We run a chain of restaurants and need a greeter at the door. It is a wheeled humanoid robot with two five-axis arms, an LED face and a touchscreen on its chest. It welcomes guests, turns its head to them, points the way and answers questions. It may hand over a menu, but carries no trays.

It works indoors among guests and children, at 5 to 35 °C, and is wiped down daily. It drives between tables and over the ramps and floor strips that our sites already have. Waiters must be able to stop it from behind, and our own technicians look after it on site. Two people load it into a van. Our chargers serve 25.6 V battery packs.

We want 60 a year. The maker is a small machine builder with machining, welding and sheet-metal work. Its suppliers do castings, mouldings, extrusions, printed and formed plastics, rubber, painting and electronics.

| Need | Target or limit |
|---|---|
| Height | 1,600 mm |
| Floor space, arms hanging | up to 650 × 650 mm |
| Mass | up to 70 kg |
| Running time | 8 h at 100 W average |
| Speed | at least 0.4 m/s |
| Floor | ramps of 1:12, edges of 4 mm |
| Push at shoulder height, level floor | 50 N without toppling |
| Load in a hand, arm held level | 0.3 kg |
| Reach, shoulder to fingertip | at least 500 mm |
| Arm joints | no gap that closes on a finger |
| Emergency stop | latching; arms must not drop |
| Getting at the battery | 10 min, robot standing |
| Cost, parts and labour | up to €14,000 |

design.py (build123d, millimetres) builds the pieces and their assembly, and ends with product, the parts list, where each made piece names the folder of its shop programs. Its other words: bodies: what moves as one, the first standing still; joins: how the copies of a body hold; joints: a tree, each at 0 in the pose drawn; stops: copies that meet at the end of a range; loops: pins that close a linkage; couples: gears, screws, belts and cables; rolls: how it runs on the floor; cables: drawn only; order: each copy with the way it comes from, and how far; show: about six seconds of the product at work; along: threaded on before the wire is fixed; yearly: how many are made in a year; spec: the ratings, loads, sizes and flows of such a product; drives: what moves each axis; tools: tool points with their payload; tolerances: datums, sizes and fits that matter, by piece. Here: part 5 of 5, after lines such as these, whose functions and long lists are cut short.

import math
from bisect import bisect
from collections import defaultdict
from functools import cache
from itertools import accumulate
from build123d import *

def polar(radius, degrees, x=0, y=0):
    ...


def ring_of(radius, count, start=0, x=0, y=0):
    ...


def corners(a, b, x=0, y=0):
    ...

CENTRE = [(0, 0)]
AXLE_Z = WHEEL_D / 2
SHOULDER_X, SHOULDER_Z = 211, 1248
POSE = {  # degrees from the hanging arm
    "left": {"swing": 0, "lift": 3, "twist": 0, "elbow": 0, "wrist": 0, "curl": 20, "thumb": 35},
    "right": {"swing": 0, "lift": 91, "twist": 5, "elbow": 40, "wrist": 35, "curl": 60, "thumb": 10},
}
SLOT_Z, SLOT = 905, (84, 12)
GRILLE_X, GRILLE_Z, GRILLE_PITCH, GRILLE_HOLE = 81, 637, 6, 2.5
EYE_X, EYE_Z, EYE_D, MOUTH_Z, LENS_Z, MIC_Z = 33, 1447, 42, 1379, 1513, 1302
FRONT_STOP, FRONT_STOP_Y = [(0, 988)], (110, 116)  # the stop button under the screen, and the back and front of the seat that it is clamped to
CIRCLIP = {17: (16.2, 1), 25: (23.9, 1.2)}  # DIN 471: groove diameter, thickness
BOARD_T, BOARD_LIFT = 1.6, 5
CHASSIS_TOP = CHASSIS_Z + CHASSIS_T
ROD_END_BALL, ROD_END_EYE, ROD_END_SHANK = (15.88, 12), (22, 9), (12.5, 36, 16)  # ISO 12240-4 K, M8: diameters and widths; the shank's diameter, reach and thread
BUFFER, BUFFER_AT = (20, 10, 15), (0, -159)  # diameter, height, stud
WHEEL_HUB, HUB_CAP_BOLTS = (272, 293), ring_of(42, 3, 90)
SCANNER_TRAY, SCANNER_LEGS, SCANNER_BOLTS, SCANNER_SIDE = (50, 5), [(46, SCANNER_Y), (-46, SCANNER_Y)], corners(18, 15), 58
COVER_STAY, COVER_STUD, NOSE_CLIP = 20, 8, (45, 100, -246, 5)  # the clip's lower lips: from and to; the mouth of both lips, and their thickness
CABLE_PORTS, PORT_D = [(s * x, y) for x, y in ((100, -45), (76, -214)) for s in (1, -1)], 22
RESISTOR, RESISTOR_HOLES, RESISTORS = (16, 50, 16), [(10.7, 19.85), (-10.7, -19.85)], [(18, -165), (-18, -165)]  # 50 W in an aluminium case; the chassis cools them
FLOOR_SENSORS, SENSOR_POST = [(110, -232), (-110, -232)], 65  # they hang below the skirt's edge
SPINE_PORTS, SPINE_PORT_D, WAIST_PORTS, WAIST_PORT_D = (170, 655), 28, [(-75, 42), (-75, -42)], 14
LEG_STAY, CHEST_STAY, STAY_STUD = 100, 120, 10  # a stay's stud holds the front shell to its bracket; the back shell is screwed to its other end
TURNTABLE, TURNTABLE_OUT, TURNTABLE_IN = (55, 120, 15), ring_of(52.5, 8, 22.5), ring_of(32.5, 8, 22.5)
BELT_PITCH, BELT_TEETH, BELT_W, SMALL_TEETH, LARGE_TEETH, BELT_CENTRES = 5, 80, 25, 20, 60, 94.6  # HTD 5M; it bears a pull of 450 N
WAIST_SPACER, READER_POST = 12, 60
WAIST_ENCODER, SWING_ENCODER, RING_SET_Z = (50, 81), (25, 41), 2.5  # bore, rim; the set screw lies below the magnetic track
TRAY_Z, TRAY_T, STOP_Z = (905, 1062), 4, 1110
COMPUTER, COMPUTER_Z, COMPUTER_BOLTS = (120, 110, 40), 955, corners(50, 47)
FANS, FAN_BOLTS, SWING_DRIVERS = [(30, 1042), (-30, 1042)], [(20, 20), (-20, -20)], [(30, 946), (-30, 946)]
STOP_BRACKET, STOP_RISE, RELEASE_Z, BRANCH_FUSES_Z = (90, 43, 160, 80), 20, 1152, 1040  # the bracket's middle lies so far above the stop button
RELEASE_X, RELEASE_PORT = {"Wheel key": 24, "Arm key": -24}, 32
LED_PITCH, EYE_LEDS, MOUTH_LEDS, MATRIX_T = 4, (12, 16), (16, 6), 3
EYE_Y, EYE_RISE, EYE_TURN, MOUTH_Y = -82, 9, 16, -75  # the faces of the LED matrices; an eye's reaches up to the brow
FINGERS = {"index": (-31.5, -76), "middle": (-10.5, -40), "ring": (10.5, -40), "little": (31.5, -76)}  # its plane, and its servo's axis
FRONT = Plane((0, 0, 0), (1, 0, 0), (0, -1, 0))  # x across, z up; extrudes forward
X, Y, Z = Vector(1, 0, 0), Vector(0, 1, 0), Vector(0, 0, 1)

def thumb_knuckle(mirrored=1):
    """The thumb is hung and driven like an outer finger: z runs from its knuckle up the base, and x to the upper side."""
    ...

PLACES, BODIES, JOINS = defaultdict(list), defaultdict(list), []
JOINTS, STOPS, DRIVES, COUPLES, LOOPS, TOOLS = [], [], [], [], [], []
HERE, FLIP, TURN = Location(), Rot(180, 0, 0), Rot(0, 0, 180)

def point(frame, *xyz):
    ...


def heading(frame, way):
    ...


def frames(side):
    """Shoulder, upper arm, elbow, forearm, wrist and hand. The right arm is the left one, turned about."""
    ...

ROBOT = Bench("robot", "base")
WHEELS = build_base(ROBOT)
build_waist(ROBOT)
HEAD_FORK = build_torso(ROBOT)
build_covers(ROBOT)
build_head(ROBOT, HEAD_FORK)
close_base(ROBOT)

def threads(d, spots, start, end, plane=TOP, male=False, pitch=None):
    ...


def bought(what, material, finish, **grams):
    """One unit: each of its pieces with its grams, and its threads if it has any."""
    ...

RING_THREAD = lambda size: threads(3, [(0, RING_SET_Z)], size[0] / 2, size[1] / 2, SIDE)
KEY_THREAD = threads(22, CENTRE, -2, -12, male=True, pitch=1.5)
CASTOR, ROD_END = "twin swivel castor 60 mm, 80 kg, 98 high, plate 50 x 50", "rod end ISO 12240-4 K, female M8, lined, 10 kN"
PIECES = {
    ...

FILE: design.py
    **bought("servo saver for a micro spline, with a 9 mm crank: gives way at 0.25 N m, 90 degrees each way", "steel", "steel", Servo_saver=2),
    **bought("crossed roller bearing 55 x 120 x 15 with mounting holes", "steel", "steel", Turntable_outer=631, Turntable_inner=(369, threads(5, TURNTABLE_IN, TURNTABLE[2], 0))),
    **bought("drive wheel 170 x 40, rubber on aluminium, bored to order: 15 with keyway 4", "aluminium", "black rubber", Wheel=(1050, threads(3, HUB_CAP_BOLTS, WHEEL_HUB[1], 283))),
    **bought(CASTOR, "steel", "zinc steel", Front_castor_mount=150, Front_castor_fork=130, Rear_castor_mount=150, Rear_castor_fork=130),
    **bought(CASTOR, "PA6", "#3c96e6 plastic", Front_castor_wheels=95, Rear_castor_wheels=95),
    **bought("steel spacer 5.3 x 10 x 25", "steel", "zinc steel", Castor_spacer=11),
    **bought(ROD_END, "steel", "zinc steel", Rod_end=(33, threads(8, CENTRE, -ROD_END_SHANK[1], ROD_END_SHANK[2] - ROD_END_SHANK[1], FRONT)), Rod_end_ball=10),
    **bought("washer DIN 1440 8 x 16 x 2", "steel", "zinc steel", Pivot_washer=2),
    **bought("rubber foot with stud 20 x 10, M6 x 15", "rubber", "black rubber", Buffer=(12, threads(6, CENTRE, 0, -BUFFER[2], male=True))),
    **bought("timing pulley HTD 5M, 20 teeth, 25 mm belt, bored to order: 18 H7", "aluminium", "aluminium", Small_pulley=41),
    **bought("timing pulley HTD 5M, 60 teeth, 25 mm belt, without hub or flanges, bored to order: 25 with keyway 6", "aluminium", "aluminium", Swing_pulley=465),
    **bought("timing pulley HTD 5M, 60 teeth, 25 mm belt, without hub or flanges, bored to order: 50 with keyway 6", "aluminium", "aluminium", Waist_pulley=355),
    "Belt": {"bought": "timing belt HTD 5M, 25 wide, endless, 400 long, 80 teeth", "material": "rubber", "finish": "black rubber", "grams": 35, "flexible": True},
    **bought("steel spacer 4.3 x 10 x 12", "steel", "zinc steel", Motor_spacer=6),
    **{f"Circlip {d}": {"bought": f"shaft circlip DIN 471 {d} x {thick}", "material": "spring steel", "finish": "blackened steel", "flexible": True} for d, (_, thick) in CIRCLIP.items()},
    "Link clip": {"bought": "DIN6799 1.5", "flexible": True},
    **bought("parallel key DIN 6885 A 3 x 3 x 16", "steel", "steel", Motor_key=1),
    **bought("parallel key DIN 6885 A 4 x 4 x 16", "steel", "steel", Small_key=2),
    **bought("parallel key DIN 6885 A 6 x 6 x 20", "steel", "steel", Large_key=5),
    **bought("heavy washer DIN 7349 10.5 x 25 x 4", "steel", "zinc steel", Hub_washer=13),
    **bought("ground stainless pin 3 x 84", "stainless steel", "stainless steel", Knuckle_pin=5),
    **bought("grooved pin ISO 8740 2 x 12", "steel", "steel", Finger_pin=0.3),  # drawn smooth
    **bought("grooved pin ISO 8740 3 x 24", "steel", "steel", Wrist_pin=1.3),  # drawn smooth
    **bought("hardened dowel pin ISO 8734 3 x 12", "steel", "steel", Twist_pin=0.7),
    **bought("steel spacer 5.3 x 9 x 15", "steel", "zinc steel", Stop_sleeve=5),
    **bought("steel spacer tube 25.1 x 28 x 61", "steel", "steel", Swing_spacer=57),
    "Insert": {"bought": "INSERT M4x8"},
    **{f"Stay {n}": {"bought": f"hexagon standoff M4 x {n}, male-female", "material": "aluminium", "finish": "aluminium", "threads": threads(4, CENTRE, 0, -stud, male=True) + threads(4, CENTRE, n, n - 10)}
       for n, stud in ((COVER_STAY, COVER_STUD), (LEG_STAY, STAY_STUD), (CHEST_STAY, STAY_STUD))},
    **bought("cable tie 3.6 on a self-adhesive mount", "PA6", "black plastic", Cable_tie=1),
    **bought("male-female hexagon standoff M3 x 5 + 4", "brass", "brass", Board_standoff=(1, threads(3, CENTRE, 0, -4, male=True) + threads(3, CENTRE, BOARD_LIFT, 1))),
    **{f"Post {n}": {"bought": f"hexagon standoff M4 x {n}, female", "material": "steel", "finish": "zinc steel", "threads": threads(4, CENTRE, 0, n)} for n in (READER_POST, SENSOR_POST)},
    **{f"Panel nut {d}": {"bought": f"panel nut M{d} x {pitch}", "material": "brass", "finish": "nickel", "threads": threads(d, CENTRE, 0, -4, pitch=pitch)} for d, pitch in ((16, 1), (22, 1.5))},
    **{f"Cable bush {d}": {"bought": f"rubber cable bush for a hole of {d}", "material": "rubber", "finish": "black rubber"} for d in (WAIST_PORT_D, PORT_D, SPINE_PORT_D)},
    **bought("magnetic ring for an absolute encoder, bore 50", "steel", "dark grey plastic", Waist_encoder_ring=(95, RING_THREAD(WAIST_ENCODER))),
    **bought("magnetic ring for an absolute encoder, bore 25", "steel", "dark grey plastic", Swing_encoder_ring=(45, RING_THREAD(SWING_ENCODER))),
    **bought("absolute magnetic read head 5 V, SSI", "aluminium", "black plastic", Encoder_reader=12),
    **bought("lithium iron phosphate battery 25.6 V 40 Ah with protection board, thermistor and 40 A terminal fuse", "ABS", "black plastic", Battery=9200),
    **bought("foam rubber pad 40 x 40 x 5, self-adhesive", "foam", "black rubber", Battery_pad=2),
    **bought("DC-DC converter 24 V to 12 V 20 A", "aluminium", "aluminium", Converter=290),
    **bought("DC contactor 24 V, two poles of 25 A, 2 W coil", "PA6", "black plastic", Contactor=230),
    **bought("wirewound resistor 4.7 ohm 50 W in an aluminium case", "aluminium", "aluminium", Resistor=30),
    **bought("blade fuse block with negative bus, 6 ways", "PA6", "black plastic", Fuse_block=170),
    **bought("blade fuse holder, 4 ways, 30 A, with negative bus and through terminals", "PA6", "black plastic", Branch_fuses=75),
    **bought("power relay 24 V, two changeover contacts 25 A, flange mount", "PA6", "black plastic", Relay=85),
    **bought("battery isolator switch 48 V 50 A", "PA6", "red plastic", Isolator=(70, threads(22, CENTRE, 0, -14, male=True, pitch=1.5))),
    **bought("circular charge socket GX16, 3 poles, 7 A", "brass", "nickel", Charge_socket=(14, threads(16, CENTRE, 0, -12, male=True, pitch=1))),
    **bought("emergency stop button 22 mm, 40 mm head, twist release, 2 NC", "PA6", "red plastic", Stop_button=(56, threads(22, CENTRE, 0, -13, male=True, pitch=1.5))),
    **bought("key switch 22 mm, 43 deep, momentary, 1 NO 3 A", "PA6", "black plastic", Wheel_key=(36, KEY_THREAD), Wheel_key_contacts=22),
    **bought("key switch 22 mm, 43 deep, momentary both ways, 2 NO 3 A", "PA6", "black plastic", Arm_key=(36, KEY_THREAD), Arm_key_contacts=31),
    **bought("time-of-flight sensor 5 V 0.3 W, 8 x 8 zones, 90 degrees, I2C", "PC", "black plastic", Floor_sensor=9),
    **bought("laser scanner, USB 5 V 2 W, 270 degrees", "PC", "black plastic", Scanner=(190, threads(3, SCANNER_BOLTS, 0, 8))),
    **bought("embedded computer 12 V 30 W with Wi-Fi and RS-485", "aluminium", "black anodised aluminium", Computer=(720, threads(3, COMPUTER_BOLTS, 0, 7))),
    **bought("fan 50 x 50 x 15, 12 V 1 W, with threaded inserts", "PA6", "black plastic", Fan=(26, threads(4, corners(*FAN_BOLTS[0]), 0, 15))),
    **bought("touchscreen 10.1 inch, 12 V 6 W", "glass", "#f4f6fa plastic", Screen=460),
    **bought("depth camera, USB 5 V 2 W", "aluminium", "black plastic", Depth_camera=75),
    **bought("camera module, USB 5 V 1 W", "FR4", "black plastic", Face_camera=16),
    **bought("electret microphone 9.7 x 6.7", "aluminium", "black plastic", Microphone=1),
    **bought("loudspeaker 52 x 52, 4 ohm 10 W", "steel", "black paint", Speaker=135),
    **bought("class D amplifier 12 V, 2 x 10 W", "aluminium", "aluminium", Amplifier=45),
    **bought("RGB LED matrix 12 x 16, pitch 4, addressable, 5 V 2 W", "FR4", "#38b6ff plastic", Eye=12),
    **bought("RGB LED matrix 16 x 6, pitch 4, addressable, 5 V 1 W", "FR4", "#e0203c plastic", Mouth=6),
}

# ---------------------------------------------------------------- wiring
# Rail          Source and fuse                                   Feeds
# 25.6 V 40 A   battery with its fuse; isolator, fuse block       the contactor's poles (15 A, 20 A), computer's converter (10 A), base board's logic and the run core (3 A)
# 25.6 V        battery, ahead of the isolator; branch fuses      charge relay (7.5 A), release keys (3 A)
# 24 V 1.3 A    run core: stop loop, then the base board's switch coils of contactor and servo relay; logic and brake of every driver board
# 24 V 15 A     contactor's first pole, on 2.5 mm2                base board, with the brake chopper and its resistor
#   3 x 5 A     base board, a socketed fuse and a plug for each   bridges of the wheels and the waist, each with its motor (4.7 A peak)
# 24 V 20 A     contactor's second pole, on 2.5 mm2               left branch fuses, servos' converter
#   4 x 5 A     left branch fuses, on 0.75 mm2                    bridges of the swings; lift actuators (3 A peak each)
# 12 V 20 A     servos' converter, servo relay, on 2.5 mm2        right branch fuses
#   4 x 7.5 A   right branch fuses, on 0.75 mm2                   each arm: twist and elbow servos, node board; head: nod servo, node board; neck servo
# 12 V 8 A      computer's converter, on 1.5 mm2                  computer, which feeds screen, fans, amplifier, and by USB the cameras and the scanner
# 5 V 1 A       a regulator on the base and each driver board     floor sensors, each on an I2C bus of its own; Hall sensors, encoder, logic
# 5 V 3 A       a regulator on each node board, behind 3 A        five channels of 0.5 A: the micro servos of a hand, or eyes and mouth; its logic has a regulator of its own
# Either stop button cuts the run core, which no motor can feed: the contactor opens, the drivers go dead and the brakes close at once. The computer stays on.
# The servo relay then drops. It shorts the servos' rail and lays the second resistor across the arms' rail, so that their motors brake and a freed arm sinks slowly.
# Rolled by hand, the wheel motors feed only the base board's rail, where the chopper holds 31 V; above 0.9 m/s they brake the robot.
# The wheel key, while it is held, opens the wheel brakes alone. The arm key opens swing and lift of the left arm one way, and of the right arm the other way.
# Both keys spring back and are taken out; they work with the isolator on or off. The computer stops the drives at a tenth of the charge, which is left for this.
# The charger's plug feeds the charge relay's coil by its third pin: only then are the socket's pins live, and the relay's second contact opens the stop loop.
# One RS-485 pair, the run core and a release core lie in the supply cables; the pair joins the computer, all boards, the actuators and the bus servos.
# The drives never draw their peak together: the computer keeps each sum under its fuse.
# Each arm's cables run in a braided sleeve through shaft and drum, and have a plug behind the rear biceps shell; the scanner's lead has one under the base lid. Sleeves, plugs, splices and most ties are not drawn
CABLES = []


def run(body, *spots, frame=HERE):
    return [(body, Vector(point(frame, *spot))) for spot in spots]


def cable(d, *runs, finish="black rubber"):
    way = [stop for part in runs for stop in part]
    legs = [(b[1] - a[1]).normalized() for a, b in zip(way, way[1:])]
    CABLES.append({"d": d, "finish": finish, "through": [[body, point(HERE, *spot), heading(HERE, (u + v).normalized())] for (body, spot), u, v in zip(way, legs[:1] + legs, legs + legs[-1:])]})


SOCKETS = {"motor": ((-5, -31), -Y), "Hall": ((-7, 30), Y), "encoder": ((6, 30), Y), "brake": ((-26, 16), -X), "power": ((27, -0.5), X)}  # on a driver board: place, and the way out
TRUNKS = dict(zip(("24 V", "control", "scanner", "servos", "computer", "waist"), ring_of(7.8, 6)))  # side by side in the spine's port and the waist hub


def plug(body, board, socket):
    """A lead's first points, from a socket of the driver board with this number."""
    (x, y), out = SOCKETS[socket]
    return run(body, *[(x + out.X * k, y + out.Y * k, z) for k, z in ((0, 4), (8, 4.5))], frame=PLACES["Driver board"][board])


def motor_cable(body, board, sockets, *spots, end=()):
    """Phases, Hall sensors and brake share one sheath, which fans out flat over the board."""
    frame = PLACES["Driver board"][board]
    for socket in sockets:
        (x, y), out = SOCKETS[socket]
        cable(1.5, plug(body, board, socket), run(body, (x + 11 * out.X, y + 11 * out.Y, 10), (0.9 * x + 6 * out.X, 0.9 * y + 6 * out.Y, 16), (0, 0, 16), frame=frame))
    cable(5, run(body, (0, 0, 16), frame=frame), run(body, *spots), end)


def climb(trunk):
    """Round the spine's foot, in at its lower port, and up inside it."""
    x, y = TRUNKS[trunk]
    s, z = math.copysign(1, x), SPINE_PORTS[0] + y
    return run("base", (s * 66, -8, z + y / 4), (s * 62, 32, z + y / 4), (s * 36 + x, 56, z + y / 4), (s * 9 + x, 50, z), (x, 32, z), (x, 22, z + 1), (x, 5 + y, z + 14), (x, y, 225), (x, y, 600))


def trunk(name, d, start, *rest):
    """It hangs free through the spine and the hub, and twists there with the waist."""
    x, y = TRUNKS[name]
    cable(d, run("base", *start), climb(name), run("torso", (x, y, 750), (x, y, 884), *rest))


def wire_base():
    lead = lambda d, *spots, **more: cable(d, run("base", *spots), **more)
    top, red = CHASSIS_TOP + BOARD_LIFT + BOARD_T + 3, {"finish": "red rubber"}
    lead(5, (84, 84, 188), (76, 77, 199), (50, 54, 214), (31, 44, 250), (31, 42, 330), (29, 43, 352), (20, 46, 365), (8, 48, 368), **red)  # battery to isolator
    lead(5, (-8, 48, 368), (-24, 48, 368), (-42, 44, 369), (-54, 38, 370), **red)  # isolator to fuse block
    lead(5, (-132, 84, 188), (-120, 76, 199), (-74, 46, 208), (-50, 24, 250), (-54, 22, 305), (-54, 24, 355))  # battery's minus
    lead(4, (84, 154, 188), (76, 160, 196), (52, 176, 194), (34, 188, 175), (30, 190, 159), **red)  # battery to its branch fuses
    lead(4, (-30, 190, 159), (-40, 189, 173), (-76, 186, 179), (-108, 194, 179), (-118, 200, 167), **red)  # on to the charge relay
    lead(6, (-130, 196, 167), (-122, 188, 184), (-96, 174, 201), (-62, 130, 206), (-30, 70, 220), (-18, 48, 255), (-26, 48, 305), (-32, 54, 345), (-32, 58, 385), (-22, 58, 403), (-6, 62, 405), (0, 74, 405))  # charge socket
    lead(4, (-140, 192, 167), (-146, 182, 180), (-166, 172, 181), (-172, 140, 175), (-172, 70, 172), (-150, 48, 180), (-96, 44, 187), (-76, -10, 191), (-40, -52, 193), (24, -66, 192), (50, -100, 180), (62, -138, 160), (68.5, -146, top))  # stop loop and the keys' feed
    lead(9, (-54, -24, 355), (-54, -22, 305), (-46, -26, 250), (-30, -48, 212), (30, -50, 205), (84, -10, 204), (108, 6, 202), (114, 10, 183), **red)  # fuse block to both poles of the contactor
    lead(3, (-62, -18, 355), (-60, -16, 305), (-52, -22, 250), (-36, -56, 204), (0, -76, 184), (46, -108, 170), (64, -128, 158), (68.5, -134.5, top), **red)  # to the base board's logic
    lead(5, (-62, -8, 355), (-58, -8, 305), (-56, -10, 250), (-84, -44, 200), (-108, -88, 177), (-112, -104, 155), (-112, -113, 147))  # to the computer's converter
    lead(6, (128, 20, 183), (112, 16, 198), (76, -18, 192), (30, -44, 183), (-34, -46, 184), (-80, -24, 185), (-104, -10, 175), (-108, -6, 163))  # second pole to the servos' converter
    lead(6, (130, 0, 183), (130, -14, 197), (128, -62, 189), (125, -112, 169), (123.5, -126, top), **red)  # first pole to the base board
    lead(3, (138, -4, 183), (136, -18, 193), (112, -60, 185), (92, -110, 181), (74, -150, 162), (68.5, -156, top))  # its coil
    lead(7.5, (-92, -14, 151), (-72, -34, 157), (-52, -66, 161), (-38, -84, 157), (-25, -90, 153))  # converter to servo relay
    lead(5, (122, -8, 183), (112, -22, 191), (70, -58, 181), (24, -84, 179), (12, -90, 167))  # the relay's coil, and the arms' rail for its second contact
    # the leads cross behind the legs of the scanner stand, which slide out forward with the cover
    feeds = [(110, -126, top), (106, -119, 154), (72, -113, 156), (38, -120, 154)], [(-20, -111, 156), (-22, -118, 156)]  # from the chopper, and from the servo relay
    for (x, y), feed in zip(RESISTORS, feeds):
        tag, z = RESISTOR[1] / 2 + 10, CHASSIS_TOP + RESISTOR[2] / 2
        lead(2.5, *feed, (x + 2, y + tag + 7, z + 6), (x, y + tag, z))
        lead(2.5, *feed, (x + 3, y + tag - 10, z + 15), (x, y - tag + 6, z + 14), (x, y - tag - 6, z + 6), (x, y - tag, z))
    cable(5, run("base", (148, -142.5, top), (164, -139, 143), (168, -119, 151), (140, -108, 157), (108, -98, 153), (100, -76, 145)), plug("base", 0, "power")[::-1])
    cable(5, run("base", (124.5, -192, top), (121, -205, 143), (108, -205, 156), (94, -175, 168), (70, -132, 174), (30, -119, 173), (-40, -119, 168), (-80, -102, 152), (-98, -78, 145)), plug("base", 1, "power")[::-1])
    for board, s in enumerate((1, -1)):
        bow = run("rocker", (s * 103, -46, 90), (s * 95, -46, 74), (s * 82, -40, 78), (s * 80, -28.5, AXLE_Z))  # it takes up the 6 mm that the motor rises and falls
        motor_cable("base", board, ("motor", "Hall", "brake"), (s * 126, -52, 156), (s * 106, -46, 149), (s * 100, -45, 129), (s * 101, -45, 112), end=bow)
    down = lambda s: [(s * 76, -214, 130), (s * 79, -214, 108), (s * 100, -212, 72), (s * 108, -216, 54), (s * 110, -224, 50)]  # floor sensors
    lead(3, (92, -191, top - 1), (91, -199, 141), (82, -209, 143), *down(1))
    lead(3, (80, -191, top - 1), (77, -198, 140), (64, -198, 138), (59, -182, 135), (58, -140, 134), (50, -122, 134), (0, -119, 134), (-50, -122, 134), (-61, -142, 134), (-63, -186, 136), (-71, -207, 142), *down(-1))

    trunk("24 V", 7.5, [(104, -12, 165), (96, -36, 170), (76, -34, 172)], (14, 0, 912), (44, -4, 944), (74, -8, 968), (88, -10, 996), (90, -10, 1026))
    trunk("servos", 7.5, [(-10, -77, 155), (-26, -58, 164), (-56, -38, 170)], (-14, 0, 912), (-44, -4, 944), (-74, -8, 968), (-88, -10, 996), (-90, -10, 1026))
    trunk("computer", 6, [(-96, -113, 151), (-92, -92, 162), (-74, -44, 165)], (-6, -6, 920), (-16, 4, 940), (-22, 22, 946))
    trunk("scanner", 3.5, [(0, -150, 228), (0, -150, 206), (-4, -128, 190), (-30, -84, 186), (-60, -40, 182)], (-5, 7, 905), (-7, 12, 920), (-8, 22, 926))
    trunk("control", 6, [(89, -125, top), (88, -119, 162), (82, -84, 176), (72, -40, 179)], (3, 12, 894), (0, 26, 895), (0, 38, 895), (0, 56, 891.5), (0, 72, 892), (0, 84, 910), (0, 80, 960), (0, 73, 1010), (0, 73, 1062), (0, 72, 1086), (0, 68, STOP_Z - 10))  # stop loop, run core, keys and bus
    rise = run("base", (148, -169.5, top), (166, -165, 145), (168, -132, 165), (130, -98, 175), (84, -44, 165)) + climb("waist")
    cable(5, rise, run("base", (2, 4, 636), (-2, 26, 654), (-14, 46, 662), (-56, 48, 664), (-73, 43, 690), (-75, 42, 714), (-90, 46, 732), (-124, 38, 734), (-143, 20, 728)), plug("base", 2, "power")[::-1])
    motor_cable("base", 2, ("motor", "Hall"), (-86, -22, 738), (-77, -39, 732), (-75, -42, 712), (-70, -46, 696), (-40, -52, 694), (40, -52, 694), (80, -40, 680), (BELT_CENTRES, -20.5, 660))
    cable(3, plug("base", 2, "encoder"), run("base", (-104, -45, 734), (-98, -32, 756), (-88, -8, 774), (-71, 0, 777)))
    x, y = TRUNKS["waist"]
    cable(4, run("torso", (16, 22, 945), (12, 4, 930), (x, y, 890), (x, y, 750)), run("base", (x, y, 700), (12, 4, 668), (6, 28, 650), (-4, 46, 652), (-24, 56, 664), (-62, 56, 670), (-86, 32, 692), (-90, 17, 700)))  # amplifier: 12 V and sound
    lead(3, (-108, -17, 700), (-108, -28, 690), (-100, -40, 668), (-GRILLE_X - 10, -46, GRILLE_Z + 16))  # speakers
    lead(3, (-90, -17, 700), (-84, -30, 690), (-56, -56, 668), (40, -54, 666), (GRILLE_X - 14, -46, GRILLE_Z + 13))


def wire_torso():
    lead = lambda d, *spots: cable(d, run("torso", *spots))
    feeds = {1: [(92, 45, 1040), (88, 60, 1046), (76, 72, 1042)], -1: [(90, 34, 1054), (86, 30, 1072), (60, 20, 1080), (-60, 20, 1080), (-84, 44, 1076), (-88, 66, 1058), (-76, 74, 1042)]}
    for board, s in ((3, 1), (4, -1)):
        cable(5, run("torso", *feeds[s], (s * 66, 73, 1026), (s * 66, 73, 1012), (s * 76, 73, 980), (s * 80, 75, 958)), plug("torso", board, "power")[::-1])
        motor_cable("torso", board, ("motor", "Hall", "brake"), (s * 58, 84, 960), (s * 86, 69, 984), (s * 94, 63, 1026), (s * 96, 48, 1080), (s * 92, s * 14 + 14, 1120), (s * 90, s * 29, 1137))
        turn = [(48, 80, 902), (72, 78, 914), (82, 69, 950), (80, 68.5, 990)] if s > 0 else [(-48, 78, 994), (-68, 78, 998), (-80, 70, 1006)]
        cable(3, plug("torso", board, "encoder"), run("torso", *turn, (s * 86, 68, 1020), (s * 86, 54, 1062), (s * 78, 22, 1078), (s * 64, s * 6, 1086), (s * 64, s * 54, 1120), (s * 62, s * 57, 1200), (s * 64, s * 57, 1238), (s * 66, s * 50.8, 1248)))
        lead(3, (s * 20, 36, 1010), (s * 21, 40, 1020), (s * 23, 47, 1028), (s * 28, 58, 1036), (s * 29, 66, 1038))  # fan
        lead(3, (s * 48, 22, 976), (s * 53, 10, 976), (s * 74, 10, 980), (s * 88, 14, 1002), (s * 88, 16, 1026))  # bus, to the terminals of the branch fuses
    for x in RELEASE_X.values():
        lead(3, (0, 72, 1086), (0.6 * x, 72, 1098), (0.7 * x, 73, 1118), (x - math.copysign(10, x), 73, RELEASE_Z - 20))  # to each key
    lead(3, (-34, 73, RELEASE_Z - 20), (-32, 72, 1108), (-18, 60, 1088), (24, 38, 1088), (60, 30, 1084), (84, 26, 1074), (90, 24, 1054))  # the arms' release cores and the run core, to the left branch fuses' terminals
    lead(4, (0, 22, 980), (0, 4, 990), (0, -50, 1040), (0, -72, 1070), (0, -89.5, 1084))  # screen
    lead(3, (10, 22, 930), (12, -4, 926), (8, -46, 908), (0, -66, SLOT_Z))  # depth camera
    lead(3, (0, 56, 891.5), (20, 50, 892.5), (40, 32, 893), (46, 4, 894), (40, -30, 900), (28, -50, 918), (16, -60, 942), (4, -74, 962), (0, -82, FRONT_STOP[0][1] - 10))  # stop loop, to the front button
    lead(3, (8, 22, 990), (8, 0, 1010), (6, -66, 1110), (4, -72, 1200), (2, -68, 1280), (0, -69, 1294), (0, -74.3, MIC_Z))  # microphone
    lead(3, (-90, 24, 1054), (-84, 22, 1072), (-44, 30, 1092), (-11, 46, 1118), (-7.5, 60, 1146), (-7.5, 60, 1180), (-8, 38, 1244), (-3, 26, 1266), (0, 11, 1274))  # neck servo
    # the head's leads hang in a loop inside it, of which neck and nod together draw 25 of 80 mm
    neck = lambda x: run("torso", (x, 56, 1180), (x, 38, 1250), (x, 31, 1296), (x, 31, 1312)) + run("neck", (x, 26, 1334), (x, 19, 1356))
    cable(5, run("torso", (-90, 12, 1054), (-84, 12, 1074), (-40, 24, 1096), (-8, 42, 1122), (-4, 56, 1150)), neck(-2.2), run("head", (-4, 22, 1382), (-18, 42, 1404), (-28, 52, 1428), (-16, 58, 1440), (-7, 48, 1424), (-5.5, 30, 1416), (-5.5, 17, 1416)))
    cable(3.5, run("torso", (4, 36, 1010), (4, 34, 1050), (4, 36, 1096), (3, 52, 1140)), neck(2.8), run("head", (5, 22, 1382), (20, 44, 1404), (30, 56, 1436), (16, 50, 1470), (9, 20, 1490), (9, 0, 1502), (9, -48, 1530), (8, -63, 1533), (7, -71, 1525)))  # camera
    cable(3, run("neck", (-2.2, 19, 1356), (-3, 14, 1376), (-2, 6, 1385), (0, -4, 1378)))  # nod servo
    for s in (1, -1):
        cable(3, run("head", (s * 5, 17, 1451), (s * 14, 29, 1449), (s * 32, 20, 1442), (s * 35, -4, 1440), (s * 26, -44, 1440), (s * 30, -70, 1440), (s * 32, -79, 1440)))
    cable(3, run("head", (0, 17, 1451), (8, 31, 1444), (30, 24, 1428), (37, -2, 1418), (32, -30, 1396), (8, -56, 1382), (0, -66, MOUTH_Z), (0, MOUTH_Y + MATRIX_T, MOUTH_Z)))


def lift_loop(lift, radius=32, bend=15, fast=3.5, start=150, turn=95, end=245):
    """The arm's cable rolls round the actuator in a U, which travels half as far as the arm: its length is the same at every lift. Gives the fixed leg, and the rest."""
    turn, end = turn + lift / 2, end + lift
    spot = lambda angle, y: (polar(radius, angle)[0], y, polar(radius, angle)[1])
    fixed = [spot(start + (turn - start) * k / 2, fast) for k in range(3)]
    about = [spot(turn - math.degrees(u / radius), fast + bend + v) for a in (-45, 0, 45) for u, v in [polar(bend, a)]]
    return fixed, about + [spot(turn + (end - turn) * k / 5, fast + 2 * bend) for k in range(6)]

def wire_arm(side):
    (shoulder, upper, elbow, forearm, _, hand), s = frames(side), 1 if side == "left" else -1
    on = lambda link, frame, *spots: run(f"{side} {link}", *spots, frame=frame)
    arm, (fixed, rolling) = lambda *spots: on("upper arm", upper, *spots), lift_loop(POSE[side]["lift"])
    # from the branch fuses, up between the swing motors, and through the hollow shaft, where the two twist with the swing
    rise = lambda box, y: run("torso", (box * 92, y + s * 6 - 12, 1054), (box * 86, y + s * 6 - 12, 1072), (box * 52, y + s * 4 - 6, 1086), (s * 5 + box * 8, y, 1112), (s * 5, y, 1150), (s * 5, y, 1222), (s * 12, y, 1241), (s * 28, y, SHOULDER_Z))
    cable(5, rise(1, -s * 3), on("shoulder", shoulder, (-110, -1, -3), (-52, 2, -3), (-41, 3, -3), (-33, 6, -8), (-28, 11, -17), (-20, 14, -19.5)))  # lift actuator: 24 V, bus and release
    window = [] if s > 0 else [(33, 29, -84), (35, 20, -90), (38, 0, -91), (41, -20, -91), (39, -30, -92)]
    # the twist draws 18 of the 30 mm that the bow behind the rear plate holds, and the elbow 60 of the 100 in the loop behind the node board
    bow = [(27, s * 31, -95), (13, s * 29, -104), (11, s * 28, -120), (28, s * 30, -132), (47, s * 29, -142), (52, s * 28, -156)]
    cable(5, rise(-1, s * 3), on("shoulder", shoulder, (-110, 1, 3), (-52, 2, 2), (-41, 3, 2.5), (-33, 3.5, 8), *fixed), on("upper arm", shoulder, *rolling), arm((6, 30, -39), (24, 29, -54), (32, 29, -72), *window, *bow),
          on("elbow", elbow, (0, 24, 32), (0, 13, 16), (0, 11, 2), (0, 11, -10), (0, 6, -23)), on("forearm", forearm, (-3, 14, -35), (-14, 24, -42), (-27, 27, -53), (-23, 29, -72), (-3, 33, -78), (17, 28, -68), (20, 28, -54), (13, 32, -47), (5.5, 26, -50), (5.5, 17, -51)))  # 12 V and bus
    cable(3, arm((32, 29, -72), (40, 28, -92), (41, 25, -110), (41, 17.5, -116)))  # twist servo
    cable(1.5, on("elbow", elbow, (0, 11, -10), (0, 4, -18), (0, -4, -19), (0, -10, -13)))  # elbow servo
    cable(3, on("forearm", forearm, (-17.5, 17, -62), (-16, 25, -68), (-13, 31, -84), (-4, 38.5, -93), (4, 39, -104), (4, 35, -108)))  # wrist servo
    split = (-8, 0, -24)
    # the hand's lead hangs free round the carrier's tube; the wrist draws 6 of its 13 mm of slack
    cable(5, on("forearm", forearm, (-s * 2, 17, -86), (-s * 13, 26, -85), (-s * 26, 23, -96), (-s * 25, 14, -130), (-s * 18, -13, -160), (-s * 21, 2, -190)), on("hand", hand, (-21, 0, -4), (-17, 0, -19), split))
    for y, z in FINGERS.values():
        out = math.copysign(1, y)
        cable(1.2, on("hand", hand, split, *([(-7, out * 14, -36), (-5, out * 20, -50)] if abs(y) > 20 else [(-7, out * 12, -20)]), (0, out * 21, z + 15)))
    thumb = [point(thumb_knuckle(), 2, -6, z) for z in (54, 48, 42.5)]
    cable(1.2, on("hand", hand, split, *[(x, s * y, z) for x, y, z in thumb]))


wire_base()
wire_torso()
for arm_side in POSE:
    wire_arm(arm_side)


def grip(side, degrees):
    return {f"{side} {finger}": degrees - POSE[side]["curl"] for finger in FINGERS}


def arm_to(side, **angles):
    return {f"{side} {axis}": degrees - POSE[side][axis] for axis, degrees in angles.items()}


product = {
    "name": "Wheeled social humanoid",
    "yearly": 60,
    "pieces": PIECES,
    "bodies": dict(BODIES),
    "joins": JOINS,
    "joints": JOINTS,
    "stops": STOPS,
    "loops": LOOPS,
    "couples": COUPLES,
    "drives": DRIVES,
    "tools": TOOLS,
    "rolls": {"along": [0, -1, 0], "wheels": WHEELS},
    "cables": CABLES,
    "order": ROBOT.steps,
    "tolerances": {"together": [["Horn fork", "Wrist carrier"], ["Horn fork", "Face frame"]]},
    "show": [
        {"move": {"roll": 250, **arm_to("right", swing=0, lift=8, elbow=10, wrist=0)}, "seconds": 1.5},
        {"move": {**arm_to("left", swing=60, lift=45, twist=30, elbow=100), **grip("left", 0), "neck": 25, "nod": -8, "waist": 12}, "light": True, "seconds": 1.5},
        {"move": {**arm_to("left", twist=-25, wrist=40, thumb=0), "nod": 10}, "seconds": 0.8},
        {"move": {**arm_to("left", swing=0, lift=3, twist=0, elbow=0, wrist=0, thumb=50), **grip("left", 60), **arm_to("right", swing=35, twist=20, elbow=65, thumb=0), **grip("right", 5), "neck": 0, "nod": 0, "waist": 0}, "seconds": 1.6},
        {"move": {**arm_to("right", **{axis: POSE["right"][axis] for axis in ("swing", "lift", "twist", "elbow", "wrist", "thumb")}), **grip("right", POSE["right"]["curl"]), "neck": -40, "waist": -18}, "seconds": 1.6},
    ],
    "spec": {"size": [None, None, 1600], "grams": 60000, "volts": 25.6, "watts": 100, "run_hours": 8},
}
